Our customers, small clean rooms and teaching labs, bake resist and adhesive on wafers and glass, dry samples and solder small boards.
We want a digital bench hot plate for them and expect to sell 1,000 a year.

1. It takes wafers up to 150 mm, and glass and boards of that size, slid on and off with tweezers. The working face is flat within 0.1 mm and stands up to scratches, resist solvents and isopropanol.
2. It holds any set temperature from 40 to at least 300 °C and reaches 300 °C from a cold start in 20 minutes. At 200 °C the whole face stays within 3 K either way.
3. Supply is 230 V, 50 Hz, through a C13 cord. It draws 700 W at most, because several share one circuit.
4. It fits 290 mm of bench depth and 240 mm of width without the cord. The working face is no more than 115 mm above the bench. Mass is 6 kg at most.
5. It takes a 48 x 48 mm panel temperature controller to IEC 61554, so that customers can replace it. A person standing at the bench reads and sets it.
6. A hand leaning anywhere on the plate with 120 N does no damage.
7. It runs in rooms of 15 to 30 °C and blows no air over the work. At its highest setting, surfaces beside the plate stay below 70 °C.
8. If the control fails with the heat on, heating stops before the plate reaches 450 °C and stays off until the unit is serviced.
9. A spill of 20 ml on the plate does not reach live parts.
10. The earth path is 0.1 ohm at most and survives 25 A for a minute. Insulation withstands 1,500 V.
11. It costs us €230 or less to make. We are a sheet-metal and machining shop and assemble by hand. Tooling for the whole product is limited to €15,000.

## Design

**A hot plate and a 50 °C controller in one low box**

The difficulty is clear from the brief. A plate at 300 °C or more has to live within 115 mm of height with a panel controller that is usually rated for 50 °C air, and no fan may blow over the work. I design for 350 °C, so that the hot parts have something in hand at 300 °C, and rate everything hot for that. For the leaning hand I take 150 N.

The plate is 160 mm square, which leaves 5 mm round a 150 mm wafer. Under it I need insulation and air gaps, and from working face to the underside of the last hot sheet that comes to 55 mm. Where does the controller go?

- Beside the plate, the 194 mm guard and a 48 mm front already make 242 mm, over the 240 allowed.
- Upright under the hot stack, 115 mm less 55 for the stack, 8 for an air gap, 2 for the chassis, 10 for feet and 1.5 for the floor leaves 38.5 mm. The front is 48.
- In front of the plate there is depth to spare, so it goes there.

I tilt the panel 36° from horizontal so that a standing user looks onto the display. The controller's body then points down and back, towards the guard. A square guard corner would run about 5 mm into it, so I bevel the guard's lower front edge by 15 x 21 mm. Between the two stands an apron, bent up from the chassis, 3 mm from the controller's body and about 2 mm from the guard. The price is depth: I choose a short controller, 45 mm deep, and bodies deeper than about 50 mm will not fit.

**The plate**

Steel or copper would spread heat too, but the plate's volume is about 512 cm³. That is 1.4 kg in aluminium, 4.0 kg in steel and 4.6 kg in copper. The unit weighs 5.7 kg with aluminium; steel would bring it to 8.3 kg, over the limit. Cast aluminium tooling plate also stays flat when it is milled.

For heat, a cast-in element needs a casting tool, which the tooling money should not go into. I use three bought cartridges, 8 x 100 mm and 200 W each, in reamed bores. Warming 1.38 kg by 280 K takes about 370 kJ. Holding 350 °C should take about 320 W, an estimate, so I allow a mean loss of 160 W. With 600 W, 370 kJ / 440 W is 14 minutes. With 400 W it is 26 minutes before the insulation has taken its share, which is too slow.

The plate is 25 mm thick. At 20 mm and 200 °C I estimate 2.5 K either way under a 150 mm wafer but 3.4 K out to the corners, over the 3 K allowed. At 25 mm that becomes 3.4 x 20 / 25 = 2.7 K, for 0.3 kg and about 3 minutes more of heating. The bores have 6 mm of metal below them and 11 mm above, towards the work. The thermocouple's tip sits 5 mm under the face, near the middle heater. PTFE would not stand the temperature and hard anodising crazes when baked, so the face gets a sprayed sol-gel ceramic coat.

**Holding it without heating the base**

The plate stands on four steatite pillars, 13 mm in diameter and 20 mm tall. With 150 K across one, 2.5 W/mK x 109 mm² / 20 mm passes 2 W. Stainless posts of that size would pass 13 W each. The M5 plate screws in their bores pass about 2 W each as well, and end under the pillars. Separate studs, with steatite spacers, carry the liner to the guard and chassis, so no screw runs from plate to base.

Below the plate come 16 mm of ceramic fibre board under a mica sheet, the liner, 7 mm of air, the guard, 8 mm of air and the chassis. Air enters slots low in the guard and rises between guard and liner. More enters the floor, passes the controller and leaves round the guard.

From 25 to 350 °C the plate grows 160 x 23e-6 x 325 = 1.2 mm. Fixed feet would bend the thin liner, so each pillar has an 8.5 mm spigot in a radial slot with 1.15 mm of travel each way. The spigot is 2.2 mm long in a 2 mm sheet. The screw therefore clamps the pillar and leaves the liner free, and four slots on the diagonals keep the plate centred.

**Where a spill goes**

The plate has a 4 mm lip that overhangs its body by 7 mm. Liquid drips off it onto the mica, leaves the liner through weep slots and falls on the guard's floor. That floor is a tray. Its drains lie behind the deck's window, so they empty onto the outside of the sloping deck, on the side away from the mains inlet. The heater leads leave the plate downwards, from pockets, inside ceramic bushes that reach 2 mm up into them. Liner and guard end 1 mm below the working face, so work slides off freely.

**Control and stop**

The controller drives a 25 A solid state relay; the load is 600 / 230 = 2.6 A. Such relays usually fail closed, so a second relay on the same signal would be no safeguard. I bolt a 400 °C bimetal cut-out with manual reset to the plate, in series with all three heaters. Its reset is reached only with the bottom cover off.

The controller's highest setting is locked at 300 °C before the unit is packed. The leaflet in the box asks for the same lock in a replacement controller.

**Making 1,000 a year**

A moulded or die-cast base would take the tooling money, so the base is laser-cut and folded. Cost also settles its material: painted DC01 for shell, chassis and cover, with polished 304 kept for liner and guard, which meet heat and solvent vapour. Folding asks for one thickness per piece, cut-outs clear of the bends and open corners for the welder. The cover is turret-punched, so its 480 air holes share one size and pitch. The plate is milled in two set-ups; its bores are gun-drilled, as they run 123 mm at 8 mm diameter. The steatite pieces are pressed and fired, with steps that a die can release; only the pillars' heads are ground, to level the plate. The boards are routed with through cuts only. Mica and labels are cut with steel-rule dies. Controller, button, relay, cut-out, heaters, sensor, inlet, fuse holder and fasteners are bought.

**Order of assembly**

The chassis gets its clinched nuts and studs, is welded into the shell and coated with it. Panel units, inlet, relay and terminal block follow. The hot stack is built face down: heaters, sensor, cut-out and earth lead into the plate, then pillars, mica, boards, liner, spacers, bushes and guard, closed by four standoffs. It is turned over and lowered into the window, and four nuts hold it. Wiring, cover with feet, and labels finish the unit.

**Check against the brief**

1. Work size: met, with a 160 mm face, 159 mm of it flat between the chamfers, for work of 150 mm. Flatness and the coat's resistance: to be tested.
2. Range: can be set from 30 to 300 °C, with the top locked as under 7. Holding 300 °C should take about 270 of the 600 W; holding 40 °C in a room of 30 °C is to be tested. Heating to 300 °C: about 14 minutes plus the insulation's share; to be tested. Evenness at 200 °C: 2.7 K either way out to the corners, by estimate. That is too close to 3 K to count before a sample is measured.
3. Supply: met at 230 V, with 600 W of heat and about 5 W for the controller, 605 W of the 700 W allowed, through a C14 inlet.
4. Size and mass: met as drawn, 260 x 213 mm, 105 mm high, 5.7 kg, against 290 x 240 mm, 115 mm and 6 kg. With the changes under 7 it is to be weighed: an outer wall of about 400 cm² in 1 mm aluminium adds 0.1 kg and a longer base about 0.2 kg, which makes 6.0 kg and leaves nothing to spare. Each 10 mm off the liner's rim takes 0.1 kg away again. The unit becomes up to 285 mm deep.
5. Controller: met for short bodies only. Is that enough for the buyer?
6. Hand: holds by estimate; to be tested. In the middle, 150 N puts 37.5 N on each pillar. The liner's floor, 2 mm thick, bends over the 3.6 mm between the pillar and the spacer's chamfered end; on a strip 10 mm wide that is about 20 MPa. At a corner the hand presses 24 mm outside the nearest pillar. The others have 0.2 mm of play upwards, so that pillar takes about 150 x 202 / 178 = 170 N. In a 1 mm floor the same line would give about 360 MPa, above the yield of 304; 2 mm makes it 360 / 2² = 90 MPa. Under the pillars the liner gets to about 200 °C, where 304 yields at about 130 MPa. The sum ignores the support of the liner's walls, but I do not claim the corner until a sample has borne it. A hand on a rear corner also puts about 170 N, or 17 kg, on one rubber foot. The common foot of this size is sold for 9 kg, so I take one for 20 kg.
7. Room: doubtful. At 350 °C I estimate that the controller reaches its 50 °C in a room of 26 to 31 °C, so it runs 19 to 24 K above the room. The top setting is therefore locked at 300 °C. That makes it 16 to 20 K, or 46 to 50 °C in a room of 30 °C, which leaves too little in hand. A replacement controller is locked only if the customer does it; without the lock, only the cut-out limits the plate. That stays open: if the buyer will not rely on the customer for it, a cut-out that opens lower must be fitted. The panel must move forward by up to 25 mm, as far as a test at 30 °C shows. Touch: missed. At 350 °C the guard's wall would be at an estimated 71 to 80 °C and the liner's rim inside it at up to 200 °C. At 300 °C the wall may still reach 30 + 50 x 270 / 320 = 72 °C and the rim 30 + 170 x 270 / 320 = 173 °C; a label warns of it. The guard needs an outer wall of aluminium round its side and top, with air between, still below the working face and open at its foot for the air slots and drains, and the liner's rim must end lower, out of a finger's reach. A lower rim lets the plate's hot edge shine on the guard, so rim, outer wall and the wall's fixing have to be worked out together. There is no fan.
8. Stop: the cut-out opens at 400 °C and stays open; the overshoot is to be tested.
9. Spill: to be tested. The unit sheds liquid but is not sealed.
10. Earth and insulation: to be tested on every unit.
11. Cost and tooling: not costed. Folded painted steel, bought heaters and a standard controller serve them.

**Next steps**

1. Work out and draw in the outer wall, the lower rim and the panel's move under 7, which the model below does not have yet, and weigh them against the 0.3 kg to spare.
2. Test them on a sample, with what is open under 1, 2, 6, 8, 9 and 10, and cost the unit and its tooling. All of this holds up the release.

design.py (build123d, millimetres) builds the pieces and their assembly, and ends with product, the parts list, where each made piece names the folder of its shop programs. Its other words: bodies: what moves as one, the first standing still; joins: how the copies of a body hold; joints: a tree, each at 0 in the pose drawn; holds_by: the pair that keeps a setting, or hand, or load; flexible: thin and springy; stops: copies that meet at the end of a range; order: each copy with the way it comes from, and how far; show: about six seconds of the product at work; carries: the load of its use; yearly: how many are made in a year; spec: the ratings, loads, sizes and flows of such a product; harnesses: wires and cables with their ends, holds and runs, cut to length. Part 1 of 2:

FILE: design.py
"""Digital hot plate: 160 mm ceramic-coated plate, 230 V, 600 W, 300 C. The control panel faces -x."""
from itertools import pairwise
from math import atan2, degrees, dist, radians, tan

from build123d import *


# Sheet metal
T = 1
CHASSIS_T, COVER_T, LINER_T = 2, 1.5, 2  # these bear a hand that leans on the plate with 150 N
BEND = 2 * T  # outside radius; every bend has one thickness inside
SEAM = 0.2  # corner seams and reliefs as the brake leaves them for the welder
CLEAR = {3: 3.4, 4: 4.5}  # clearance holes
CLINCH_HOLE = {3: 4.2, 4: 5.4}
STUD_D = 4

# Shell
FOOT_H = 10
SHELL_W = 213
FRONT_X, RIDGE_X, REAR_X = -153, -107, 102
NOSE, RIDGE, TAIL = (FRONT_X, FOOT_H + 42), (RIDGE_X, FOOT_H + 75), (REAR_X, FOOT_H + 36)
PANEL_L, DECK_L = dist(NOSE, RIDGE), dist(RIDGE, TAIL)
PANEL_ANGLE = degrees(atan2(RIDGE[1] - NOSE[1], RIDGE_X - FRONT_X))
DECK_ANGLE = degrees(atan2(RIDGE[1] - TAIL[1], REAR_X - RIDGE_X))
PANEL = Pos(FRONT_X, 0, NOSE[1]) * Rot(Z=-90) * Rot(X=PANEL_ANGLE)  # x to the user's right, y up the slope
DECK = Pos(RIDGE_X, 0, RIDGE[1]) * Rot(Y=DECK_ANGLE)
WINDOW_FROM, WINDOW_L, WINDOW_W = 7, 191, 200
CONTROLLER_AT = PANEL * Pos(30, 27)
CONTROLLER_CUT = 45.4  # IEC 61554: 45 +0.6/-0 square once coated
BUTTON_AT, BUTTON_HOLE = PANEL * Pos(77, 30), 22.6  # IEC 60947-5-1: 22.3 +0.4/-0 once coated
REAR = Pos(REAR_X, 0, FOOT_H + 17.5) * Rot(Z=90) * Rot(X=90)
INLET_AT, INLET_CUT, INLET_SCREWS = REAR * Pos(-48, 0), (27.5, 20), [(-20, 0), (20, 0)]  # IEC 60320 C14
FUSE_AT, FUSE_BARREL, FUSE_FLAT, FUSE_PLAY = REAR * Pos(-88, 0), 12, 5.2, 0.25  # the flat stops it turning
WARNING_AT, WARNING = PANEL * Pos(-54, 26), (56, 38)
NAMEPLATE_AT, NAMEPLATE = PANEL * Pos(78, 8), (34, 11)
LABEL_T, LABEL_R = 0.2, 1.5

# Hot stack, from the top down
TOP_Z = FOOT_H + 95
PLATE, PLATE_EDGE, PLATE_CORNER = 160, 0.5, 1
PLATE_T = 25  # spreads the heat to the corners
LIP_T, BODY, BODY_CORNER = 4, 146, 4  # under its drip lip the plate is bare and stands back from the liner
BOARD, BOARD_T = 163, 8  # two layers of insulation, as supplied
MICA, MICA_T, MICA_CORNER = 166.4, 0.5, 2  # fills the liner and shuts the fibre in
PILLAR_D, PILLAR_BORE, PILLAR_H, PILLAR_HEAD = 13, 5.5, 20, 19  # the heads hold mica and boards down
SPIGOT_D, SPIGOT_H = 8.5, LINER_T + 0.2  # the plate screw clamps the pillar and leaves the liner free
GROWTH_SLOT = (10.8, 8.8)  # radial: the pillars follow the hot plate and keep it centred
PILLAR_HOLE, LEAD_SLOT, CUTOUT_SLOT = 15, 16, 20  # openings in the insulation
SPACER_D, SPACER_H, SPACER_EDGE = 10, 7, 0.3  # ceramic, a thermal break under the liner
STANDOFF_H = 8
RIM_DROP = 1  # liner and guard end below the working face, so that work slides off and lies flat
LINER = 171
WEEP, WEEP_PITCH = (20, 3), 100  # what runs off the plate leaves the liner at the mica's level
GUARD, GUARD_FLANGE, MITRE = 194, 8, 0.4
BEVEL_L, BEVEL_H = 15, 21  # the guard's lower front edge clears controller and apron
FLUE, FLUE_PITCH, FLUE_H = (34, 5), 38, 7.5  # air enters the walls and rises between liner and guard
DRAIN, DRAIN_X = (34, 3), 91.5  # the guard's floor is a tray that empties outside, behind the window
PLATE_Z = TOP_Z - PLATE_T
LINER_Z = PLATE_Z - PILLAR_H - LINER_T
MICA_Z = LINER_Z + LINER_T + 2 * BOARD_T
GUARD_Z = LINER_Z - SPACER_H - T
CHASSIS_Z = GUARD_Z - STANDOFF_H - CHASSIS_T  # its underside carries the electrics
PILLARS = [(x, y) for x in (-63, 63) for y in (-63, 63)]
STUDS = [(x, y) for x in (-70, 70) for y in (-76, 76)]

# In and under the plate
HEATER_XS, HEATER_H, HEATER_BORE, HEATER_L = (-42, 0, 42), 10, 8, 100  # most of the metal lies above the heaters
HEATER_PLAY, PLUG_L = 0.06, 5
POCKET_W, POCKET_H, POCKET_R = 20, 15, 4.5  # the heater leads turn down in pockets that open only downward
LEAD_Y = (HEATER_L + POCKET_W) / 2
POCKETS = [(x, LEAD_Y) for x in HEATER_XS]
SET_SCREWS = [(x, HEATER_L / 2 - 6) for x in HEATER_XS]  # on the heaters' cold ends; the mica keeps them in
PROBE_XY, PROBE_L, PROBE_WELL, WELL_L = (-15, 12), 20, 3.1, 20.2  # the tip is bedded in boron nitride paste
PLATE_EARTH, LUG_L, LUG_D = (-15, 37), 11, 3.6  # on the bare underside
CUTOUT_XY, CUTOUT_PITCH = (25, -8), 24
CUTOUT_SCREWS = [(CUTOUT_XY[0], CUTOUT_XY[1] + s * CUTOUT_PITCH / 2) for s in (-1, 1)]
PITCH = {3: 0.5, 4: 0.7, 5: 0.8, 6: 1}
PLATE_THREADS = [  # size, thread depth, drilled depth, places
    (3, 7, 9, CUTOUT_SCREWS), (4, 8, 10, SET_SCREWS), (4, 10, 13, [PLATE_EARTH]), (5, 13, 16, PILLARS), (6, 9, 11, [PROBE_XY])]
BUSHES = [*POCKETS, PROBE_XY, CUTOUT_XY]
BUSH_D, BUSH_BORE, LONG_BUSH_BORE, BUSH_COLLAR, BUSH_HOLE, BUSH_PROUD = 14, 10, 8, 18, 15, 2

# Chassis and bottom cover
CHASSIS_W, CHASSIS_FLANGE = SHELL_W - 2 * T - SEAM, 18
CHASSIS_END = REAR_X - T  # the top roofs inlet and fuse, and meets the rear wall
APRON_X, APRON_L = -80, 44  # rises under the window's front edge: it keeps spills and the guard's heat off the controller
RAIL_X, RAIL_H = FRONT_X + 4.5, 20  # the legs run on to the front of the shell
MID_X = (FRONT_X + REAR_X) / 2
COVER_L, COVER_W = REAR_X - FRONT_X - 2 * T - 1, SHELL_W - 2 * T - 1
COVER_SCREWS = [(MID_X + x, y) for x in (-105, 0, 105) for y in (-94.5, 94.5)]
COVER_HOLE = 5  # takes up the tolerance of the chassis's bends
FEET = [(MID_X + x, y) for x in (-100, 100) for y in (-80, 80)]
VENT_XY, VENT_D, VENT_PITCH, VENT_COUNT = (-85, 36), 2, 4, (30, 16)  # the floor is solid under every mains terminal
CHASSIS_EARTH, COVER_EARTH = (58, 5), (84, 20)
GUARD_EARTH, GUARD_LEAD, GUARD_BOND = (-62, 37), (-36, 37), (-64, 45)
GROMMETS, GROMMET_HOLE, GROMMET_D, GROMMET_RIM = [*BUSHES, GUARD_LEAD], 14, 17, 2
RELAY_XY, RELAY_L, RELAY_W, RELAY_PITCH = (-28, -38), 60, 45, 47.6  # pasted to the chassis, which spreads its 3 W
RELAY_SCREWS = [(RELAY_XY[0] + s * RELAY_PITCH / 2, RELAY_XY[1]) for s in (-1, 1)]
BLOCK_XY, BLOCK_L, BLOCK_PITCH, BLOCK_MOUTH, BLOCK_HOLES = (25, 34), 20, 14, 8, 10
BLOCK_SCREWS = [(BLOCK_XY[0], BLOCK_XY[1] + s * BLOCK_HOLES / 2) for s in (-1, 1)]
TIES = [(10, -83, 0), (-54, -83, 0), (-60, 18, 0), (BLOCK_XY[0], 68, 90)]  # x, y and the bundle's angle
TIE_SHANK, TIE_H = (8, 4.8), 6

# Bought units
VOLTS, WATTS = 230, 600
CONTROLLER, CONTROLLER_FRONT, CONTROLLER_BODY = 48, 7, 44.6
CONTROLLER_DEPTH, CLAMP_L, TERMINAL_PITCH = 45, 24, 6.2  # short-body type
BUTTON_D, BUTTON_HEAD, BUTTON_HEAD_H, BUTTON_BARREL, BUTTON_TRAVEL = 19, 26, 2.2, 22, 3
SWITCH_DEPTH, PROBE_TAIL, CUTOUT_H, BLOCK_H, BLOCK_SEAT = 37, 12, 15, 18, 8
RELAY_BASE, RELAY_SEAT, RELAY_TERMINAL = 3, 14, (24.3, 12.7)
SWITCH_TABS = {"1": (5.5, 0, -SWITCH_DEPTH), "2": (-5.5, 0, -SWITCH_DEPTH)}
INLET_T, INLET_DEPTH, INLET_PINS = 3, 16, {"L": (-7, -2), "N": (7, -2), "PE": (0, 2)}  # IEC 60320 C14
FUSE_DEPTH, FUSE_TAB = 26, 3.2
BRACKET_T, RING_T, FOOT_SEAT = 0.8, 0.8, 2.8
PAN_HEAD = {3: (5.6, 2.4), 4: (8, 3.1), 5: (9.5, 3.7)}
CLINCH_BODY = {3: (6.3, 1.5), 4: (7.9, 2)}
NUT_H = 3.2
WASHER_M5, WAVE, TOOTHED = (5.3, 15, 1), (5.3, 10, 0.5), (4.3, 8, 0.5)  # bore, outside, thickness; no waves or teeth
SPRING_M3, SPRING_M4, FOOT_WASHER = (3.1, 6.2, 0.8), (4.1, 7.6, 0.9), (4.3, 10.6, 1)

UP = (Align.CENTER, Align.CENTER, Align.MIN)
DOWN = (Align.CENTER, Align.CENTER, Align.MAX)


def section(*corners, t=T):
    """Section of bent sheet from its outside corners, which turn left."""
    legs = list(pairwise(map(Vector, corners)))
    ways = [(b - a).normalized() for a, b in legs]
    backs = [0, *[setback(a.get_angle(b), t) for a, b in pairwise(ways)], 0]
    with BuildSketch() as sheet:
        with BuildLine():
            ends = []
            for depth in (0, t):  # outside, inside
                flats = []
                for (a, b), way, (at_a, at_b) in zip(legs, ways, pairwise(backs)):
                    inward = Vector(-way.Y, way.X) * depth
                    flats.append(Line(a + way * at_a + inward, b - way * at_b + inward))
                for before, after in pairwise(flats):
                    RadiusArc(before @ 1, after @ 0, depth - 2 * t)
                ends.append((flats[0] @ 0, flats[-1] @ 1))
            for cut_edge in zip(*ends):
                Line(*cut_edge)
        make_face()
    return sheet.sketch


def setback(angle, t=T):
    """From a bend's outside corner to where the flat begins."""
    return 2 * t * tan(radians(angle / 2))


def short_of(corner, start, by):
    """The point that lies so far before a corner, coming from start."""
    return Vector(corner) + (Vector(start) - Vector(corner)).normalized() * by


def make_shell():
    toe, heel = (FRONT_X, FOOT_H), (REAR_X, FOOT_H)
    half = SHELL_W / 2
    at_ridge, at_tail = setback(PANEL_ANGLE + DECK_ANGLE), setback(90 - DECK_ANGLE)
    with BuildPart() as shell:
        with BuildSketch(Plane.XZ.offset(half)) as side:
            Polygon(heel, TAIL, RIDGE, NOSE, toe, align=None)
            fillet(side.vertices().sort_by_distance(NOSE)[0], BEND)
        extrude(amount=-T)
        split(bisect_by=Plane(DECK).offset(-BEND), keep=Keep.BOTTOM)
        with BuildSketch(Plane(DECK * Plane.YZ.offset(at_ridge).location)):  # the side folds down from the deck
            add(section((5 - half, 0), (-half, 0), (-half, -5)))
        extrude(amount=DECK_L - at_ridge - at_tail)
        mirror(about=Plane.XZ)
        with BuildSketch(Plane.XZ):  # deck, folded down at ridge and tail
            add(section(heel, TAIL, RIDGE, short_of(RIDGE, NOSE, PANEL_L / 2)))
        extrude(amount=half - BEND, both=True)
        with BuildSketch(Plane.XZ):  # panel, front wall and rear wall reach the sides
            add(section(short_of(RIDGE, NOSE, at_ridge), NOSE, toe))
            with Locations(heel):
                Rectangle(T, TAIL[1] - FOOT_H - at_tail, align=(Align.MAX, Align.MIN))
        extrude(amount=half - T - SEAM, both=True)
        with Locations(DECK * Pos(WINDOW_FROM + WINDOW_L / 2, 0)):
            Box(WINDOW_L, WINDOW_W, 3 * T, mode=Mode.SUBTRACT)
        with Locations(CONTROLLER_AT):
            Box(CONTROLLER_CUT, CONTROLLER_CUT, 3 * T, mode=Mode.SUBTRACT)
        with Locations(BUTTON_AT):
            Cylinder(BUTTON_HOLE / 2, 3 * T, mode=Mode.SUBTRACT)
        with Locations(INLET_AT):
            Box(*INLET_CUT, 3 * T, mode=Mode.SUBTRACT)
            with Locations(*INLET_SCREWS):
                Cylinder(CLEAR[3] / 2, 3 * T, mode=Mode.SUBTRACT)
        with BuildSketch(Plane(FUSE_AT)):
            Circle(FUSE_BARREL / 2 + FUSE_PLAY)
            split(bisect_by=Plane.XZ.offset(-FUSE_FLAT - FUSE_PLAY))
        extrude(amount=-T, mode=Mode.SUBTRACT)
    return shell.part


def make_chassis():
    half, low = CHASSIS_W / 2, FOOT_H + COVER_T - CHASSIS_Z
    top_from = APRON_X + 2 * CHASSIS_T
    with BuildPart() as chassis:
        with BuildSketch(Plane.YZ.offset(RAIL_X)):  # its upper bends are gutters along the shell's sides
            add(section((half - CHASSIS_FLANGE, low), (half, low), (half, CHASSIS_T),
                        (-half, CHASSIS_T), (-half, low), (CHASSIS_FLANGE - half, low), t=CHASSIS_T))
        extrude(amount=CHASSIS_END - RAIL_X)
        with Locations((top_from, 0, low + RAIL_H)):  # open at the front for the panel units, where the gutters empty
            Box(COVER_L, SHELL_W, RAIL_H, align=(Align.MAX, Align.CENTER, Align.MIN), mode=Mode.SUBTRACT)
        with BuildSketch(Plane.XZ):  # apron, square to the panel
            tip = Vector(APRON_X, 0) + Vector(0, APRON_L).rotate(Axis.Z, PANEL_ANGLE)
            add(section(tip, (APRON_X, 0), (top_from, 0), t=CHASSIS_T))
        extrude(amount=WINDOW_W / 2 + 1, both=True)
        with BuildSketch():
            for places, d in ((STUDS, CLEAR[4]), (GROMMETS, GROMMET_HOLE), (RELAY_SCREWS, CLINCH_HOLE[4]),
                              (BLOCK_SCREWS, CLINCH_HOLE[3]), ([CHASSIS_EARTH, GUARD_BOND], STUD_D)):
                with Locations(*places):
                    Circle(d / 2)
            with Locations(*[Location((x, y), angle) for x, y, angle in TIES]):
                Rectangle(*TIE_SHANK)
        extrude(amount=CHASSIS_T, mode=Mode.SUBTRACT)
        with BuildSketch(Plane.XY.offset(low)), Locations(*COVER_SCREWS):
            Circle(CLINCH_HOLE[4] / 2)
        extrude(amount=CHASSIS_T, mode=Mode.SUBTRACT)
    return chassis.part


def make_cover():
    with BuildPart() as cover:
        with BuildSketch():
            with Locations((MID_X, 0)):
                Rectangle(COVER_L, COVER_W)
            with Locations(VENT_XY), GridLocations(VENT_PITCH, VENT_PITCH, *VENT_COUNT):
                Circle(VENT_D / 2, mode=Mode.SUBTRACT)
            for places, d in ((COVER_SCREWS, COVER_HOLE), (FEET, CLINCH_HOLE[4]), ([COVER_EARTH], STUD_D)):
                with Locations(*places):
                    Circle(d / 2, mode=Mode.SUBTRACT)
        extrude(amount=COVER_T)
    return cover.part


def make_guard():
    half, lip, high = GUARD / 2, GUARD / 2 - GUARD_FLANGE, TOP_Z - RIM_DROP - GUARD_Z
    knee, chin = (-half, BEVEL_H), (BEVEL_L - half, 0)
    at_chin = setback(degrees(atan2(BEVEL_H, BEVEL_L)))
    with BuildPart() as guard:
        with BuildSketch(Plane.YZ):  # floor and side walls with their top flanges
            add(section((-lip, high), (-half, high), (-half, 0), (half, 0), (half, high), (lip, high)))
        extrude(amount=half - BEND, both=True)
        with Locations((0, 0, high / 2)), GridLocations(0, GUARD - T, 1, 2):  # the side walls cover the corners
            Box(GUARD, T, high - 2 * BEND)
        with BuildSketch(Plane.XZ):  # bevel
            Polygon((-half, 0), chin, knee, align=None)
            with Locations((-half, 0)):
                Rectangle(BEVEL_L + at_chin, BEND, align=Align.MIN)
        extrude(amount=half, both=True, mode=Mode.SUBTRACT)
        with BuildSketch(Plane.XZ):  # short folds, whose punch passes between the flanges
            add(section(short_of(chin, knee, 5), chin, (half, 0), (half, 5)))
        extrude(amount=lip - 1.5, both=True)
        with BuildSketch(Plane.XZ):  # front and rear top flanges
            add(section((-lip, high), (-half, high), (-half, high - 5)))
            mirror(about=Plane.YZ)
        extrude(amount=half - BEND, both=True)
        with BuildSketch(Plane.XZ):  # front and rear walls
            add(section((-half, high - BEND), knee, short_of(chin, knee, at_chin)))
            with Locations((half - T / 2, high / 2)):
                Rectangle(T, high - 2 * BEND)
        extrude(amount=half - T - SEAM, both=True)
        with BuildSketch(Plane.XY.offset(high)):  # mitres
            for angle in (45, -45):
                Rectangle(2 * GUARD, MITRE, rotation=angle)
        extrude(amount=-BEND, mode=Mode.SUBTRACT)
        with BuildSketch(Plane.XZ), Locations((-FLUE_PITCH, FLUE_H)), GridLocations(FLUE_PITCH, 0, 2, 1):
            SlotOverall(*FLUE)  # in the sides, below the deck
        extrude(amount=half, both=True, mode=Mode.SUBTRACT)
        with BuildSketch(Plane.YZ), Locations((0, FLUE_H)), GridLocations(FLUE_PITCH, 0, 4, 1):
            SlotOverall(*FLUE)  # in the rear wall
        extrude(amount=half, mode=Mode.SUBTRACT)
        with BuildSketch(), Locations((DRAIN_X, FLUE_PITCH)), GridLocations(0, FLUE_PITCH, 1, 2):
            SlotOverall(*DRAIN, rotation=90)  # on the side away from inlet and fuse
        extrude(amount=T, mode=Mode.SUBTRACT)
        for places, d in ((STUDS, CLEAR[4]), (BUSHES, BUSH_HOLE), ([GUARD_EARTH], STUD_D)):
            with Locations(*places):
                Hole(d / 2)
    return guard.part


def make_liner():
    half, high, bend = LINER / 2, TOP_Z - RIM_DROP - LINER_Z, 2 * LINER_T
    with BuildPart() as liner:
        for plane, reach in ((Plane.YZ, half), (Plane.XZ, half - LINER_T - SEAM)):
            with BuildSketch(plane):
                add(section((-half, high), (-half, 0), (half, 0), (half, high), t=LINER_T))
            extrude(amount=half - bend, both=True)
            with BuildSketch(plane), Locations((0, (high + bend) / 2)), GridLocations(LINER - LINER_T, 0, 2, 1):
                Rectangle(LINER_T, high - bend)  # the walls run on to meet at the corners
            extrude(amount=reach, both=True)
        for plane in (Plane.YZ, Plane.XZ):
            with BuildSketch(plane), Locations((0, MICA_Z - LINER_Z + WEEP[1] / 2)), GridLocations(WEEP_PITCH, 0, 2, 1):
                SlotOverall(*WEEP)
            extrude(amount=half, both=True, mode=Mode.SUBTRACT)
        with BuildSketch(), Locations(*[Location((x, y), degrees(atan2(y, x))) for x, y in PILLARS]):
            SlotOverall(*GROWTH_SLOT)
        extrude(amount=LINER_T, mode=Mode.SUBTRACT)
        for places, d in ((STUDS, STUD_D), (BUSHES, BUSH_HOLE)):
            with Locations(*places):
                Hole(d / 2)
    return liner.part


def make_plate():
    with BuildPart() as plate:
        with BuildSketch():
            RectangleRounded(BODY, BODY, BODY_CORNER)
        extrude(amount=PLATE_T - LIP_T)
        with BuildSketch(Plane.XY.offset(PLATE_T)):
            RectangleRounded(PLATE, PLATE, PLATE_CORNER)
        extrude(amount=-LIP_T)
        chamfer(plate.edges().group_by(Axis.Z)[-1], PLATE_EDGE)  # the flat top takes wafers to 150 mm (SEMI M1)
        with BuildSketch(), Locations(*POCKETS):
            RectangleRounded(POCKET_W, POCKET_W, POCKET_R)
        extrude(amount=POCKET_H, mode=Mode.SUBTRACT)
        with BuildSketch(Plane.XZ.offset(-LEAD_Y)), Locations(*[(x, HEATER_H) for x in HEATER_XS]):
            Circle(HEATER_BORE / 2)  # a heater goes in leads first, and is levered out from its pocket
        extrude(amount=PLATE, mode=Mode.SUBTRACT)
        for size, thread, drilled, places in PLATE_THREADS:
            with Locations(*places):
                Cylinder(size / 2, thread, align=UP, mode=Mode.SUBTRACT)
                Cylinder((size - PITCH[size]) / 2, drilled, align=UP, mode=Mode.SUBTRACT)
        with Locations(PROBE_XY):
            Cylinder(PROBE_WELL / 2, WELL_L, align=UP, mode=Mode.SUBTRACT)
    return plate.part


def openings():
    """What passes through the insulation and its mica cover."""
    with BuildSketch() as holes:
        for places, d in ((PILLARS, PILLAR_HOLE), (POCKETS, BUSH_HOLE)):
            with Locations(*places):
                Circle(d / 2)
        with Locations(CUTOUT_XY):
            SlotCenterToCenter(CUTOUT_PITCH, CUTOUT_SLOT, rotation=90)
        with Locations((Vector(PROBE_XY) + Vector(PLATE_EARTH)) / 2):  # thermocouple and earth lead
            SlotCenterToCenter(dist(PROBE_XY, PLATE_EARTH), LEAD_SLOT, rotation=90)
    return holes.sketch


def make_insulation():
    with BuildPart() as board:
        with BuildSketch():
            Rectangle(BOARD, BOARD)
            add(openings(), mode=Mode.SUBTRACT)
        extrude(amount=BOARD_T)
    return board.part


def make_mica():
    with BuildPart() as sheet:
        with BuildSketch():
            RectangleRounded(MICA, MICA, MICA_CORNER)
            add(openings(), mode=Mode.SUBTRACT)
        extrude(amount=MICA_T)
    return sheet.part


def make_pillar(grinding_stock=0):
    under_head = 2 * BOARD_T + MICA_T
    with BuildPart() as pillar:
        Cylinder(SPIGOT_D / 2, SPIGOT_H, align=DOWN)
        Cylinder(PILLAR_D / 2, under_head, align=UP)
        with Locations((0, 0, under_head)):
            Cylinder(PILLAR_HEAD / 2, PILLAR_H - under_head + grinding_stock, align=UP)
        chamfer(pillar.edges().sort_by(Axis.Z)[-1], 0.5 + grinding_stock)
        Hole(PILLAR_BORE / 2)
    return pillar.part


def make_bush(past_z, bore):
    """Sheathes leads from under the guard's floor to just above past_z."""
    with BuildPart() as bush:
        with Locations((0, 0, -T - BUSH_PROUD)):
            Cylinder(BUSH_D / 2, past_z - GUARD_Z + 2 * BUSH_PROUD, align=UP)
        Cylinder(BUSH_COLLAR / 2, SPACER_H - 0.8, align=UP)  # captive between guard and liner, never clamped
        Hole(bore / 2)
        rims = bush.edges().filter_by(GeomType.CIRCLE).group_by(Axis.Z)
        chamfer(rims[0] + rims[-1], 0.5)
    return bush.part


def make_spacer():
    with BuildPart() as spacer:
        Cylinder(SPACER_D / 2, SPACER_H, align=UP)
        chamfer(spacer.edges().filter_by(GeomType.CIRCLE), SPACER_EDGE)
        Hole(CLEAR[4] / 2)
    return spacer.part


def make_label(size):
    with BuildPart() as label:
        with BuildSketch():
            RectangleRounded(*size, LABEL_R)
        extrude(amount=LABEL_T)
    return label.part


def make_controller():
    with BuildPart() as case:
        Box(CONTROLLER, CONTROLLER, CONTROLLER_FRONT, align=UP)
        chamfer(case.edges().group_by(Axis.Z)[-1], 1)
        with Locations((0, 6.5, CONTROLLER_FRONT)):
            Box(42, 28, 1.2, mode=Mode.SUBTRACT)  # display window
        with Locations((-5, -9.5, CONTROLLER_FRONT)), GridLocations(9, 0, 4, 1):
            Box(2.5, 1.5, 0.6, mode=Mode.SUBTRACT)  # windows of the status lamps
        with BuildSketch(Plane.XY.offset(CONTROLLER_FRONT)), Locations((0, -15.5)), GridLocations(10.5, 0, 4, 1):
            RectangleRounded(9, 7, 1.5)  # keys: set, shift, down, up
        extrude(amount=0.6)
        Box(CONTROLLER_BODY, CONTROLLER_BODY, CONTROLLER_DEPTH, align=DOWN)
        with Locations((0, 0, -CONTROLLER_DEPTH)), GridLocations(CONTROLLER_BODY - 10, TERMINAL_PITCH, 2, 6):
            Box(10, TERMINAL_PITCH - 0.9, 5, align=UP, mode=Mode.SUBTRACT)  # terminal bays
        with Locations((0, 0, -T - CLAMP_L)), GridLocations(CONTROLLER_BODY, 0, 2, 1):
            Box(1.2, 14, 2, align=UP, mode=Mode.SUBTRACT)  # ratchet notches for the clamp
    return case.part


def make_controller_clamp():
    inside = CONTROLLER_BODY + 0.2
    with BuildPart() as clamp:
        with Locations((0, 0, -4)):
            Box(CONTROLLER, CONTROLLER, 8, align=DOWN)
        with BuildSketch(Plane.YZ):  # spring bows, pressed 0.3 against the panel
            Polygon((-16, 0.3), (-16, -1), (0, -5), (16, -1), (16, 0.3), (14, 0.3), (0, -3.6), (-14, 0.3), align=None)
        extrude(amount=CONTROLLER / 2, both=True)
        Box(inside, inside, 2 * CLAMP_L, mode=Mode.SUBTRACT)
        with BuildSketch(Plane.XZ):  # barbed tongues
            with Locations((inside / 2, -CLAMP_L)):
                Polygon((1.2, 0), (1.2, CLAMP_L - 8), (0, CLAMP_L - 8), (0, 2), (-0.6, 0.5), (-0.6, 0), align=None)
            mirror(about=Plane.YZ)
        extrude(amount=6, both=True)
    return clamp.part


def make_controller_digits():
    with BuildPart() as digits:
        with BuildSketch(Plane.XY.offset(CONTROLLER_FRONT - 0.6)):
            for tall, y in ((10, 13), (8, 0)):  # measured value above, set value below
                with Locations((0, y)), GridLocations(0.8 * tall, 0, 4, 1):
                    with GridLocations(0, (tall - 1) / 2, 1, 3):
                        Rectangle(tall / 2 - 1.4, 1)
                    with GridLocations(tall / 2, tall / 2, 2, 2):
                        Rectangle(1, tall / 2 - 0.4)
        extrude(amount=0.2)
    return digits.part


def make_controller_terminals():
    with BuildPart() as terminals:
        with Locations((0, 0, 4 - CONTROLLER_DEPTH)), GridLocations(CONTROLLER_BODY - 9, TERMINAL_PITCH, 2, 6):
            Box(7, 5, 1, align=UP)
            Cylinder(2.4, 2, align=DOWN)
    return terminals.part


def make_switch():
    with BuildPart() as body:
        Cylinder(BUTTON_HEAD / 2, BUTTON_HEAD_H, align=UP)
        chamfer(body.edges().sort_by(Axis.Z)[-1], 1.5)
        Cylinder(BUTTON_BARREL / 2, 16, align=DOWN)
        Cylinder(BUTTON_BARREL / 2 - 1, SWITCH_DEPTH - 7, align=DOWN)
        with Locations(*SWITCH_TABS.values()):
            Box(0.5, 2.8, 7, align=UP)  # tabs
        with Locations((0, 0, -BUTTON_TRAVEL)):
            Cylinder(BUTTON_D / 2 + 0.1, 9, align=UP, mode=Mode.SUBTRACT)
    return body.part


def make_button():
    high = BUTTON_HEAD_H + 0.3
    with BuildPart() as button:
        Cylinder(BUTTON_D / 2, high, align=UP)
        fillet(button.edges().sort_by(Axis.Z)[-1], 0.5)
        with BuildSketch(Plane.XY.offset(high)):  # moulded ring and bar
            Circle(5.5)
            Circle(4.3, mode=Mode.SUBTRACT)
            with Locations((0, 3.5)):
                Rectangle(4, 6, mode=Mode.SUBTRACT)
                Rectangle(1.2, 6)
        extrude(amount=-0.3, mode=Mode.SUBTRACT)
    return button.part


def make_inlet():
    wide, high = INLET_CUT
    with BuildPart() as inlet:
        with BuildSketch():
            RectangleRounded(31, 24, 2)
            with Locations(*INLET_SCREWS):
                Circle(5)
            make_hull()
        extrude(amount=INLET_T)
        with BuildSketch():
            RectangleRounded(wide - 0.4, high - 0.4, 2.3)
        extrude(amount=-INLET_DEPTH)
        with BuildSketch(Plane.XY.offset(INLET_T)):  # IEC 60320 C14 mouth
            Polygon((-12.3, -8.3), (12.3, -8.3), (12.3, 3.3), (7.3, 8.3), (-7.3, 8.3), (-12.3, 3.3), align=None)
        extrude(amount=-16.5, mode=Mode.SUBTRACT)
        for pin, at in INLET_PINS.items():
            with Locations((*at, -INLET_DEPTH)):
                Box(2, 4, 17.5 if pin == "PE" else 14.5, align=UP)  # earth makes first and breaks last
                Box(0.8, 6.3, 8, align=DOWN)  # tab
        with Locations((0, 0, INLET_T)), Locations(*INLET_SCREWS):
            CounterSinkHole(CLEAR[3] / 2, 3.2)
    return inlet.part


def make_fuse_holder():
    with BuildPart() as holder:
        Cylinder(FUSE_BARREL / 2, 10, align=DOWN)
        split(bisect_by=Plane.XZ.offset(-FUSE_FLAT))
        Cylinder(5, FUSE_DEPTH, align=DOWN)
        with Locations((0, 0, -FUSE_DEPTH)), GridLocations(2 * FUSE_TAB, 0, 2, 1):
            Box(0.5, 4.8, 7, align=DOWN)  # tabs
        Cylinder(7.5, 2, align=UP)
        Cylinder(5, 4, align=UP)  # cap, with a slot for a screwdriver
        with Locations((0, 0, 4)):
            Box(8, 1.2, 3, mode=Mode.SUBTRACT)
    return holder.part


def make_relay_base():
    with BuildPart() as base:
        with BuildSketch():
            RectangleRounded(RELAY_L, RELAY_W, 2)
        extrude(amount=RELAY_BASE)
        with GridLocations(RELAY_PITCH, 0, 2, 1):
            Hole(CLEAR[4] / 2)
        with Locations((RELAY_L / 2, 0)):
            Box(RELAY_L - RELAY_PITCH, CLEAR[4], RELAY_BASE, align=UP, mode=Mode.SUBTRACT)  # one is an open slot
    return base.part


def make_relay():
    with BuildPart() as body:
        with BuildSketch(Plane.XY.offset(RELAY_BASE)):
            RectangleRounded(RELAY_L - 1, RELAY_W - 1, 2)
            with GridLocations(RELAY_PITCH + 10, 0, 2, 1):
                SlotOverall(20, 10, mode=Mode.SUBTRACT)  # room for the screw heads
        extrude(amount=20)
        with Locations((0, 0, RELAY_SEAT)), GridLocations(RELAY_PITCH + 6, 2 * RELAY_TERMINAL[1], 2, 2):
            Box(17, 11, 10, align=UP, mode=Mode.SUBTRACT)
    return body.part


def make_relay_terminals():
    x, y = RELAY_TERMINAL
    with BuildPart() as terminals:
        for end, size in ((-x, 4), (x, 3)):  # load, control
            with Locations((end, -y, RELAY_SEAT), (end, y, RELAY_SEAT)):
                Box(10, 9, 1, align=UP)
                Cylinder(size, 1 + 0.7 * size, align=UP)
    return terminals.part


def make_terminal_block():
    with BuildPart() as block:
        Box(2 * BLOCK_PITCH, BLOCK_L, BLOCK_H, align=UP)
        fillet(block.edges().filter_by(Axis.Z), 2)
        with Locations((0, 0, BLOCK_H)):
            with GridLocations(0, BLOCK_HOLES, 1, 2):
                CounterBoreHole(CLEAR[3] / 2, 3.1, BLOCK_H - BLOCK_SEAT)
            with GridLocations(BLOCK_PITCH, BLOCK_L / 2, 2, 2):
                Hole(2.5, 4)  # wells of the clamping screws
        with Locations((0, 0, BLOCK_MOUTH)), GridLocations(BLOCK_PITCH, BLOCK_L, 2, 2):
            Cylinder(2.5, 6, rotation=(90, 0, 0), mode=Mode.SUBTRACT)  # wire mouths
    return block.part


def make_heater():
    with BuildPart() as rod:
        Cylinder((HEATER_BORE - HEATER_PLAY) / 2, HEATER_L)
        chamfer(rod.edges().sort_by(Axis.Z)[0], 0.4)
        add(make_heater_plug(), mode=Mode.SUBTRACT)
    return rod.part


def make_heater_plug():
    with BuildPart() as plug:
        with Locations((0, 0, HEATER_L / 2)):
            Cylinder(HEATER_BORE / 2 - 0.5, PLUG_L)  # the leads leave the sheath through this ceramic
    return plug.part


def make_thermocouple():
    with BuildPart() as probe:
        with BuildSketch():
            RegularPolygon(4, 6, major_radius=False)
        extrude(amount=4)
        Cylinder(3, 7, align=DOWN)  # M6
        Cylinder(1.5, PROBE_L, align=DOWN)
        Cylinder(1.8, PROBE_TAIL, align=UP)  # crimp on the braid
    return probe.part


def make_cutout():
    with BuildPart() as cutout:
        with BuildSketch():  # bracket
            Circle(9.5)
            SlotCenterToCenter(CUTOUT_PITCH, 8, rotation=90)
            with GridLocations(0, CUTOUT_PITCH, 1, 2):
                Circle(CLEAR[3] / 2, mode=Mode.SUBTRACT)
        extrude(amount=BRACKET_T)
        Cylinder(7.5, 12, align=UP)
        with GridLocations(0, 6, 1, 2):
            Box(3, 0.8, CUTOUT_H, align=UP)  # weld tabs
        Cylinder(1.5, CUTOUT_H, align=UP)  # reset pin: with the bottom cover off, a rod reaches it up the lead bush
    return cutout.part


def make_earth_lug():
    with BuildPart() as lug:
        add(make_washer(4.3, 8, RING_T))
        with Locations((0, -LUG_L)):
            Box(LUG_D, LUG_L - 3, RING_T, align=(Align.CENTER, Align.MIN, Align.MIN))
        with BuildSketch(Plane.XZ.offset(LUG_L)):  # barrel
            RectangleRounded(LUG_D, LUG_D, 1.5, align=(Align.CENTER, Align.MIN))
        extrude(amount=-5)
    return lug.part


def make_grommet():
    with BuildPart() as grommet:
        with Locations((0, 0, -GROMMET_RIM), (0, 0, CHASSIS_T)):
            Cylinder(GROMMET_D / 2, GROMMET_RIM, align=UP)
        fillet(grommet.edges().filter_by(GeomType.CIRCLE), 0.8)
        Cylinder(GROMMET_HOLE / 2, CHASSIS_T, align=UP)
        Hole(BUSH_BORE / 2)
    return grommet.part


def make_tie_mount():
    with BuildPart() as mount:
        Box(*TIE_SHANK, TIE_H, align=DOWN)
        with Locations((0, 0, 1.2 - TIE_H)):
            Box(4.6, 2 * TIE_H, 1.8, align=UP, mode=Mode.SUBTRACT)  # eye
    return mount.part


def make_foot():
    with BuildPart() as foot:
        Cone(8.5, 10, FOOT_H, align=DOWN)
        fillet(foot.edges().group_by(Axis.Z)[0], 1.1)
        with Locations((0, 0, -FOOT_SEAT)):
            Cylinder(4.5, FOOT_H, align=DOWN, mode=Mode.SUBTRACT)
        add(make_foot_washer(), mode=Mode.SUBTRACT)
        Hole(FOOT_WASHER[0] / 2)
    return foot.part


def make_foot_washer():
    with BuildPart() as washer, Locations((0, 0, -FOOT_SEAT)):
        add(make_washer(*FOOT_WASHER))  # moulded into the foot
    return washer.part


def make_screw(d, length):
    across, high = PAN_HEAD[d]
    with BuildPart() as screw:
        Cylinder(across / 2, high, align=UP)
        fillet(screw.edges().sort_by(Axis.Z)[-1], high / 2)
        Cylinder(d / 2, length, align=DOWN)
        with Locations((0, 0, high)), PolarLocations(0, 2, angular_range=180):
            Box(d, d / 5, high, mode=Mode.SUBTRACT)  # cross recess
    return screw.part


def make_inlet_screw():
    with BuildPart() as screw:
        Cone(1.5, 2.75, 1.45, align=DOWN)
        Cylinder(1.5, 10, align=DOWN)
        with PolarLocations(0, 2, angular_range=180):
            Box(2.8, 0.6, 2, mode=Mode.SUBTRACT)  # cross recess
    return screw.part


def make_set_screw():
    with BuildPart() as screw:
        Cylinder(2, 6, align=DOWN)
        chamfer(screw.edges().sort_by(Axis.Z)[0], 0.5)
        with BuildSketch():
            RegularPolygon(1, 6, major_radius=False)
        extrude(amount=-2, mode=Mode.SUBTRACT)
    return screw.part


def make_stud(length):
    with BuildPart() as stud:
        Cylinder(STUD_D / 2, length, align=UP)
        chamfer(stud.edges().sort_by(Axis.Z)[-1], 0.5)
    return stud.part


def make_nut(d, flats, high):
    with BuildPart() as nut:
        with BuildSketch():
            RegularPolygon(flats / 2, 6, major_radius=False)
            Circle(d / 2, mode=Mode.SUBTRACT)
        extrude(amount=high)
    return nut.part


def make_lock_nut():
    with BuildPart() as nut:
        add(make_nut(3, 5.5, 2.4))
        Cylinder(2.6, 4, align=UP)  # crown with the nylon ring
        chamfer(nut.edges().sort_by(Axis.Z)[-1], 0.4)
        Hole(1.5)
    return nut.part


def make_clinch_nut(d):
    across, high = CLINCH_BODY[d]
    with BuildPart() as nut:
        Cylinder(across / 2, high, align=UP)
        Cylinder(CLINCH_HOLE[d] / 2, 0.9, align=DOWN)
        Hole(d / 2)
    return nut.part


def make_washer(bore, across, thick):
    with BuildPart() as washer:
        Cylinder(across / 2, thick, align=UP)
        Hole(bore / 2)
    return washer.part


def make_spring_washer(bore, across, thick):
    with BuildPart() as washer:
        add(make_washer(bore, across, thick))
        with Locations(Pos(across / 2, 0, thick / 2) * Rot(X=30)):
            Box(across, 0.3, 4 * thick, mode=Mode.SUBTRACT)  # split
    return washer.part


def hung(xy, z):
    """The place of a piece that is fitted from below."""
    return Pos(*xy, z) * Rot(Y=180)

RELAY_AT = hung(RELAY_XY, CHASSIS_Z)
LUG_AT = hung(PLATE_EARTH, PLATE_Z - TOOTHED[2])
SPIGOTS_AT = [hung(p, LINER_Z + LINER_T - SPIGOT_H) for p in PILLARS]
HEATER_Z = PLATE_Z + HEATER_H
HEATERS_AT = [Pos(x, 0, HEATER_Z) * Rot(X=-90) for x in HEATER_XS]
EARTH_Z = CHASSIS_Z - TOOTHED[2]  # the supply's earth has the first nut to itself
BOND_Z = EARTH_Z - RING_T - NUT_H
COVER_EARTH_Z, GUARD_EARTH_Z = FOOT_H + COVER_T + TOOTHED[2], GUARD_Z - TOOTHED[2]

if __name__ == "__main__":
    nut, toothed = make_nut(4, 7, NUT_H), make_washer(*TOOTHED)
    clinch, bonding_stud = make_clinch_nut(4), make_stud(8)
    assembly = Compound(children=[
        Location() * make_shell(),  # Shell-1
        Pos(Z=CHASSIS_Z) * make_chassis(),  # Chassis-1
        Pos(Z=FOOT_H) * make_cover(),  # Bottom cover-1
        Pos(Z=GUARD_Z) * make_guard(),  # Guard-1
        Pos(Z=LINER_Z) * make_liner(),  # Liner-1
        Pos(Z=PLATE_Z) * make_plate(),  # Hot plate-1
        *[Pos(Z=LINER_Z + LINER_T + n * BOARD_T) * make_insulation() for n in (1, 0)],  # Insulation
        Pos(Z=MICA_Z) * make_mica(),  # Mica cover-1
        *[Pos(*p, LINER_Z + LINER_T) * make_pillar() for p in PILLARS],  # Ceramic pillar
        *[Pos(*p, GUARD_Z + T) * make_bush(PLATE_Z, LONG_BUSH_BORE) for p in POCKETS],  # Long lead bush
        *[Pos(*p, GUARD_Z + T) * make_bush(LINER_Z + LINER_T, BUSH_BORE) for p in (PROBE_XY, CUTOUT_XY)],  # Lead bush
        *[Pos(*p, GUARD_Z + T) * make_spacer() for p in STUDS],  # Spacer
        *[hung(p, GUARD_Z) * make_nut(4, 7, STANDOFF_H) for p in STUDS],  # Standoff
        *[Pos(*p, CHASSIS_Z) * make_grommet() for p in GROMMETS],  # Grommet
        *[Pos(x, y, CHASSIS_Z + CHASSIS_T) * Rot(Z=angle) * make_tie_mount() for x, y, angle in TIES],  # Tie mount
        WARNING_AT * make_label(WARNING),  # Warning label-1
        NAMEPLATE_AT * make_label(NAMEPLATE),  # Name label-1
        CONTROLLER_AT * make_controller(),  # Controller-1
        CONTROLLER_AT * Pos(Z=-T) * make_controller_clamp(),  # Controller clamp-1
        CONTROLLER_AT * make_controller_digits(),  # Controller digits-1
        CONTROLLER_AT * make_controller_terminals(),  # Controller terminals-1
        BUTTON_AT * make_switch(),  # Power switch-1
        BUTTON_AT * make_button(),  # Power button-1
        BUTTON_AT * Pos(Z=-T - 3) * make_nut(BUTTON_BARREL, 25, 3),  # Switch nut-1
        INLET_AT * make_inlet(),  # Mains inlet-1
        *[INLET_AT * Pos(*p, INLET_T - 0.5) * make_inlet_screw() for p in INLET_SCREWS],  # Inlet screw
        *[INLET_AT * hung(p, -T) * make_lock_nut() for p in INLET_SCREWS],  # Inlet nut
        FUSE_AT * make_fuse_holder(),  # Fuse holder-1
        FUSE_AT * Pos(Z=-T - 4) * make_nut(FUSE_BARREL, 15, 4),  # Fuse holder nut-1
        RELAY_AT * make_relay(),  # Relay-1
        RELAY_AT * make_relay_base(),  # Relay base-1
        RELAY_AT * make_relay_terminals(),  # Relay terminals-1
        hung(BLOCK_XY, CHASSIS_Z) * make_terminal_block(),  # Terminal block-1
        *[place * make_heater() for place in HEATERS_AT],  # Heater
        *[place * make_heater_plug() for place in HEATERS_AT],  # Heater end plug
        hung(PROBE_XY, PLATE_Z) * make_thermocouple(),  # Thermocouple-1
        hung(CUTOUT_XY, PLATE_Z) * make_cutout(),  # Thermal cut-out-1
        *[Pos(*p, FOOT_H) * make_foot() for p in FEET],  # Foot
        *[Pos(*p, FOOT_H) * make_foot_washer() for p in FEET],  # Foot washer
        *[hung(p, PLATE_Z + HEATER_PLAY / 2) * make_set_screw() for p in SET_SCREWS],  # Set screw
        *[hung(p, PLATE_Z - BRACKET_T) * make_spring_washer(*SPRING_M3) for p in CUTOUT_SCREWS],  # Spring washer M3
        *[hung(p, PLATE_Z - BRACKET_T - SPRING_M3[2]) * make_screw(3, 6) for p in CUTOUT_SCREWS],  # Cut-out screw
        hung(PLATE_EARTH, PLATE_Z) * toothed,  # Plate earth washer-1
        LUG_AT * make_earth_lug(),  # Earth lug-1
        LUG_AT * Pos(Z=RING_T) * make_spring_washer(*SPRING_M4),  # Spring washer M4-1
        LUG_AT * Pos(Z=RING_T + SPRING_M4[2]) * make_screw(4, 10),  # Earth screw-1
        *[place * make_washer(*WASHER_M5) for place in SPIGOTS_AT],  # Plate washer
        *[place * Pos(Z=WASHER_M5[2]) * make_washer(*WAVE) for place in SPIGOTS_AT],  # Wave washer
        *[place * Pos(Z=WASHER_M5[2] + WAVE[2]) * make_screw(5, 35) for place in SPIGOTS_AT],  # Plate screw
        *[hung(p, LINER_Z + LINER_T) * make_stud(25) for p in STUDS],  # Liner stud
        *[hung(p, CHASSIS_Z) * toothed for p in (*STUDS, CHASSIS_EARTH)],  # Toothed washer
        hung(CHASSIS_EARTH, BOND_Z - 2 * RING_T) * toothed,  # Toothed washer-6
        Pos(*COVER_EARTH, FOOT_H + COVER_T) * toothed,  # Toothed washer-7
        hung(GUARD_EARTH, GUARD_Z) * toothed,  # Toothed washer-8
        hung(GUARD_BOND, CHASSIS_Z) * toothed,  # Toothed washer-9
        *[hung(p, CHASSIS_Z - TOOTHED[2]) * nut for p in STUDS],  # Stack nut
        hung(CHASSIS_EARTH, CHASSIS_Z + CHASSIS_T) * make_stud(15),  # Earth stud-1
        Pos(*COVER_EARTH, FOOT_H) * bonding_stud,  # Bonding stud-1
        hung(GUARD_BOND, CHASSIS_Z + CHASSIS_T) * bonding_stud,  # Bonding stud-2
        hung(GUARD_EARTH, GUARD_Z + T) * bonding_stud,  # Guard earth stud-1
        *[hung(CHASSIS_EARTH, z) * nut for z in (EARTH_Z - RING_T, BOND_Z - 2 * RING_T - TOOTHED[2])],  # Earth nut
        Pos(*COVER_EARTH, COVER_EARTH_Z + RING_T) * nut,  # Earth nut-3
        hung(GUARD_EARTH, GUARD_EARTH_Z - RING_T) * nut,  # Earth nut-4
        hung(GUARD_BOND, EARTH_Z - RING_T) * nut,  # Earth nut-5
        *[Pos(*p, CHASSIS_Z + CHASSIS_T) * make_clinch_nut(3) for p in BLOCK_SCREWS],  # Clinch nut M3
        *[Pos(*p, FOOT_H + COVER_T + CHASSIS_T) * clinch for p in COVER_SCREWS],  # Clinch nut M4
        *[Pos(*p, CHASSIS_Z + CHASSIS_T) * clinch for p in RELAY_SCREWS],  # Clinch nut M4
        *[Pos(*p, FOOT_H + COVER_T) * clinch for p in FEET],  # Clinch nut M4
        *[hung(p, CHASSIS_Z - RELAY_BASE) * toothed for p in RELAY_SCREWS],  # Toothed washer
        *[hung(p, CHASSIS_Z - RELAY_BASE - TOOTHED[2]) * make_screw(4, 8) for p in RELAY_SCREWS],  # Relay screw
        *[hung(p, CHASSIS_Z - BLOCK_SEAT) * make_screw(3, 12) for p in BLOCK_SCREWS],  # Block screw
        *[hung(p, FOOT_H) * make_screw(4, 6) for p in COVER_SCREWS],  # Cover screw
        *[hung(p, FOOT_H - FOOT_SEAT) * make_screw(4, 8) for p in FEET],  # Foot screw
    ])

ABOVE, BELOW, FORE, AFT, LEFT, RIGHT = (0, 0, 1), (0, 0, -1), (-1, 0, 0), (1, 0, 0), (0, 1, 0), (0, -1, 0)
OUTWARD, INWARD = tuple(Plane(PANEL).z_dir), tuple(-Plane(PANEL).z_dir)


def copies(name, last, first=1):
    return [f"{name}-{n}" for n in range(first, last + 1)]


def put(names, way=BELOW, travel=50):
    return {"put": names, "from": way, "travel": travel}


def point(place, x, y, z):
    return tuple((place * Pos(x, y, z)).position)


def end(on, by, at, out, **more):
    return {"on": on, "by": by, "at": at, "out": out, **more}


def pair(on, by, pins, out, **more):
    """Two terminals side by side."""
    a, b = pins.values()
    return end(on, by, tuple((Vector(a) + b) / 2), out, pins=pins, row=tuple((Vector(b) - a).normalized()), **more)


def at_controller(*numbers):
    """Terminals 1 to 6 run down the switch's side, 7 to 12 down the other."""
    side = 1 if numbers[0] <= 6 else -1
    pins = {str(n): point(CONTROLLER_AT, side * (CONTROLLER_BODY - 9) / 2, (2.5 - (n - 1) % 6) * TERMINAL_PITCH, 4 - CONTROLLER_DEPTH)
            for n in numbers}
    return pair("Controller terminals-1", "ferrule", pins, (0, -side, 0))


def at_relay(i, j):
    return point(RELAY_AT, -i * RELAY_TERMINAL[0], j * RELAY_TERMINAL[1], RELAY_SEAT + 1)


def at_block(i, j):
    return BLOCK_XY[0] + i * BLOCK_PITCH / 2, BLOCK_XY[1] + j * BLOCK_L / 2, CHASSIS_Z - BLOCK_MOUTH


def at_inlet(pin):
    return end("Mains inlet-1", "spade 6.3", point(INLET_AT, *INLET_PINS[pin], -INLET_DEPTH - 4), FORE)


def at_fuse(side):
    return end("Fuse holder-1", "spade 4.8", point(FUSE_AT, side * FUSE_TAB, 0, -FUSE_DEPTH - 3), FORE)


def on_stud(z, out, **more):
    return end("Earth stud-1", "ring M4", (*CHASSIS_EARTH, z), out, row=BELOW, **more)


def tie(n):
    x, y, angle = TIES[n]
    return {"tie": f"Tie mount-{n + 1}", "at": (x, y, CHASSIS_Z + CHASSIS_T - TIE_H - 3), "along": LEFT if angle else AFT}


def earth(name, a, b, route, wire):
    return {"name": name, "after": WIRED, "ends": {"a": a, "b": b}, "runs": [["a", *route, "b"]], "wires": [["PE", "a.1", "b.1", wire]]}


# Inlet - L0 - fuse - L - switch - L1 - relay - L2 - cut-out - L3 - three heaters in parallel - N
WIRED, AMPS = "Toothed washer-5", round(WATTS / VOLTS, 1)
# Power leads named glass are nickel in mica and glass braid, good for 450 C
# The plate's earth lead is copper clad with 27% nickel, in the same braid (UL 5107, 450 C)
BROWN, BLUE, GLASS = "0.75 mm2 brown silicone", "0.75 mm2 blue silicone", "0.75 mm2 white glass"
harnesses = [
    {"name": "Fuse feed", "after": WIRED, "ends": {"inlet": at_inlet("L"), "fuse": at_fuse(1)},
     "runs": [["inlet", 55, "fuse"]], "wires": [["L0", "inlet.1", "fuse.1", BROWN, AMPS]]},
    {"name": "Mains", "after": WIRED,
     "ends": {"live": at_fuse(-1), "neutral": at_inlet("N"), "pid": at_controller(5, 6),
              "switch": pair("Power switch-1", "spade 2.8", {n: point(BUTTON_AT * Pos(Z=3), *tab) for n, tab in SWITCH_TABS.items()}, INWARD),
              "relay": end("Relay terminals-1", "fork M4", at_relay(1, -1), AFT, row=BELOW),
              "block": end("Terminal block-1", "ferrule", at_block(1, -1), RIGHT)},
     "holds": {"rear": tie(0), "front": tie(1)},
     "runs": [["live", 55, "rear"], ["relay", 66, (29, -66, 28), "rear"], ["block", 125, (38, -20, 31), (36, -62, 33), "rear"],
              ["neutral", 80, (42, -10, 22), "block"], ["rear", 66, "front"],
              ["front", 54, (-85, -80, 25), "switch"], ["front", 95, (-85, -87, 20), (-114, -70, 20), "pid"]],
     "wires": [["L", "live.1", "switch.1", BROWN, AMPS], ["L1", "switch.2", "relay.1", BROWN, AMPS], ["L1", "relay.1", "pid.5", BROWN, 0.03],
               ["N", "neutral.1", "block.1", BLUE, AMPS], ["N", "block.1", "pid.6", BLUE, 0.03]]},
    {"name": "Cut-out leads", "after": WIRED,
     "ends": {"disc": end("Thermal cut-out-1", "lead", (*CUTOUT_XY, PLATE_Z - CUTOUT_H), BELOW, row=LEFT, pitch=6),
              "relay": end("Relay terminals-1", "fork M4", at_relay(1, 1), AFT, row=BELOW),
              "block": end("Terminal block-1", "ferrule", at_block(-1, -1), RIGHT)},
     "holds": {"fork": {"at": (*CUTOUT_XY, CHASSIS_Z - 5), "along": BELOW}},
     "runs": [["disc", 30, "fork"], ["fork", 30, "relay"], ["fork", 36, (22, 2, 26), "block"]],
     "wires": [["L2", "relay.1", "disc.1", GLASS, AMPS], ["L3", "disc.2", "block.1", GLASS, AMPS]]},
    {"name": "Heater leads", "after": WIRED,  # once through their bushes, the three leads of a pole are crimped in one ferrule
     "ends": {**{f"h{n}": end(f"Heater end plug-{n}", "lead", (x, (HEATER_L + PLUG_L) / 2, HEATER_Z), LEFT, row=AFT, pitch=3)
                 for n, x in enumerate(HEATER_XS, 1)},
              "block": pair("Terminal block-1", "ferrule", {"1": at_block(-1, 1), "2": at_block(1, 1)}, LEFT, fitted_in_place=True)},
     "holds": {"tie": tie(3)},
     "runs": [*[[f"h{n}", length, (*at, 76), (*at, 40), loop, "tie"]
                for n, at, length, loop in zip((1, 2, 3), POCKETS, (155, 115, 110), ((0, 88, 24), (12, 82, 26), (38, 82, 26)))],
              ["tie", 21, "block"]],
     "wires": [[net, f"h{n}.{pin}", f"block.{pin}", "0.5 mm2 white glass", AMPS / 3] for n in (1, 2, 3) for net, pin in (("L3", 1), ("N", 2))]},
    {"name": "Relay drive", "after": WIRED,
     "ends": {"pid": at_controller(1, 2), "relay": pair("Relay terminals-1", "ferrule", {"3": at_relay(-1, -1), "4": at_relay(-1, 1)}, FORE)},
     "runs": [["pid", 60, (-85, -60, 32), "relay"]],
     "wires": [["DRIVE+", "pid.1", "relay.3", "AWG24 red silicone", 0.02], ["DRIVE-", "pid.2", "relay.4", "AWG24 black silicone", 0.02]]},
    {"name": "Sensor lead", "after": WIRED,  # the probe's own type K pair
     "ends": {"probe": end("Thermocouple-1", "lead", (*PROBE_XY, PLATE_Z - PROBE_TAIL), BELOW, row=AFT, pitch=1.3),
              "pid": at_controller(10, 11)},
     "holds": {"tie": tie(2)},
     "runs": [{"via": ["probe", 85, (*PROBE_XY, 38), (-30, 16, 27), "tie", 72, (-100, 14, 32), "pid"], "cover": "grey braid"}],
     "wires": [["TC+", "probe.1", "pid.11", "AWG24 green glass", 0.001], ["TC-", "probe.2", "pid.10", "AWG24 white glass", 0.001]]},
    earth("Supply earth", at_inlet("PE"), on_stud(EARTH_Z, (-0.6, -0.8, 0)), [55], "1 mm2 green-yellow silicone"),
    earth("Plate earth", end("Earth lug-1", "lead", point(LUG_AT, 0, -LUG_L, LUG_D / 2), RIGHT),
          on_stud(BOND_Z, FORE, after="Earth nut-1"),
          [122, (-15, 15.5, 62), (-15, 15.5, 40), (0, 12, 22), (25, 8, 19)], "1 mm2 green-yellow glass"),
    earth("Cover earth", on_stud(BOND_Z - RING_T, LEFT, after="Earth nut-1"),
          end("Bonding stud-1", "ring M4", (*COVER_EARTH, COVER_EARTH_Z), LEFT, row=ABOVE),
          [160, (60, 60, 26), (74, 92, 22), (88, 62, 18)], "0.75 mm2 green-yellow silicone"),
    earth("Guard earth", end("Guard earth stud-1", "ring M4", (*GUARD_EARTH, GUARD_EARTH_Z), AFT, row=BELOW, after="Toothed washer-8"),
          end("Bonding stud-2", "ring M4", (*GUARD_BOND, EARTH_Z), AFT, row=BELOW),
          [50, (*GUARD_LEAD, 41), (-43, 42, 30)], "0.75 mm2 green-yellow silicone"),
]

IN_CHASSIS = [*copies("Clinch nut M3", 2), *copies("Clinch nut M4", 8), *copies("Tie mount", 4), "Earth stud-1", "Bonding stud-2"]
IN_COVER = [*copies("Clinch nut M4", 12, 9), "Bonding stud-1"]
PID = "panel temperature controller 48 x 48, 45 deep, 230 V 5 W, type K input, 12 V output for SSR"
SWITCH = "panel push button 22 mm, latching, flush, 250 V 5 A, white plastic"
SSR = "solid state relay 25 A, 24 to 380 V AC, control 3 to 32 V DC"
CARTRIDGE = "cartridge heater 8 x 100, 230 V 200 W, nickel leads in mica and glass for 450 C"
FUSE = "panel fuse holder M12, touch-safe, with fuse 5 x 20, T 4 A H, 250 V"
FOOT = "rubber foot 20 x 10, screw hole M4, 20 kg"
POWDER = "#cdd0e4 paint"
A2 = {"material": "stainless steel 304", "finish": "stainless steel"}
HOT_SPRING = {"material": "nickel alloy Inconel 718", "finish": "nickel"}  # keeps its force on the plate
HARD = {"material": "stainless steel 17-4PH", "finish": "stainless steel"}  # studs that clinch in stainless sheet

product = {
    "name": "Digital ceramic-coated hot plate",
    "yearly": 1000,
    "pieces": {
        "Shell": {"folder": "shell", "material": "steel DC01", "finish": POWDER},
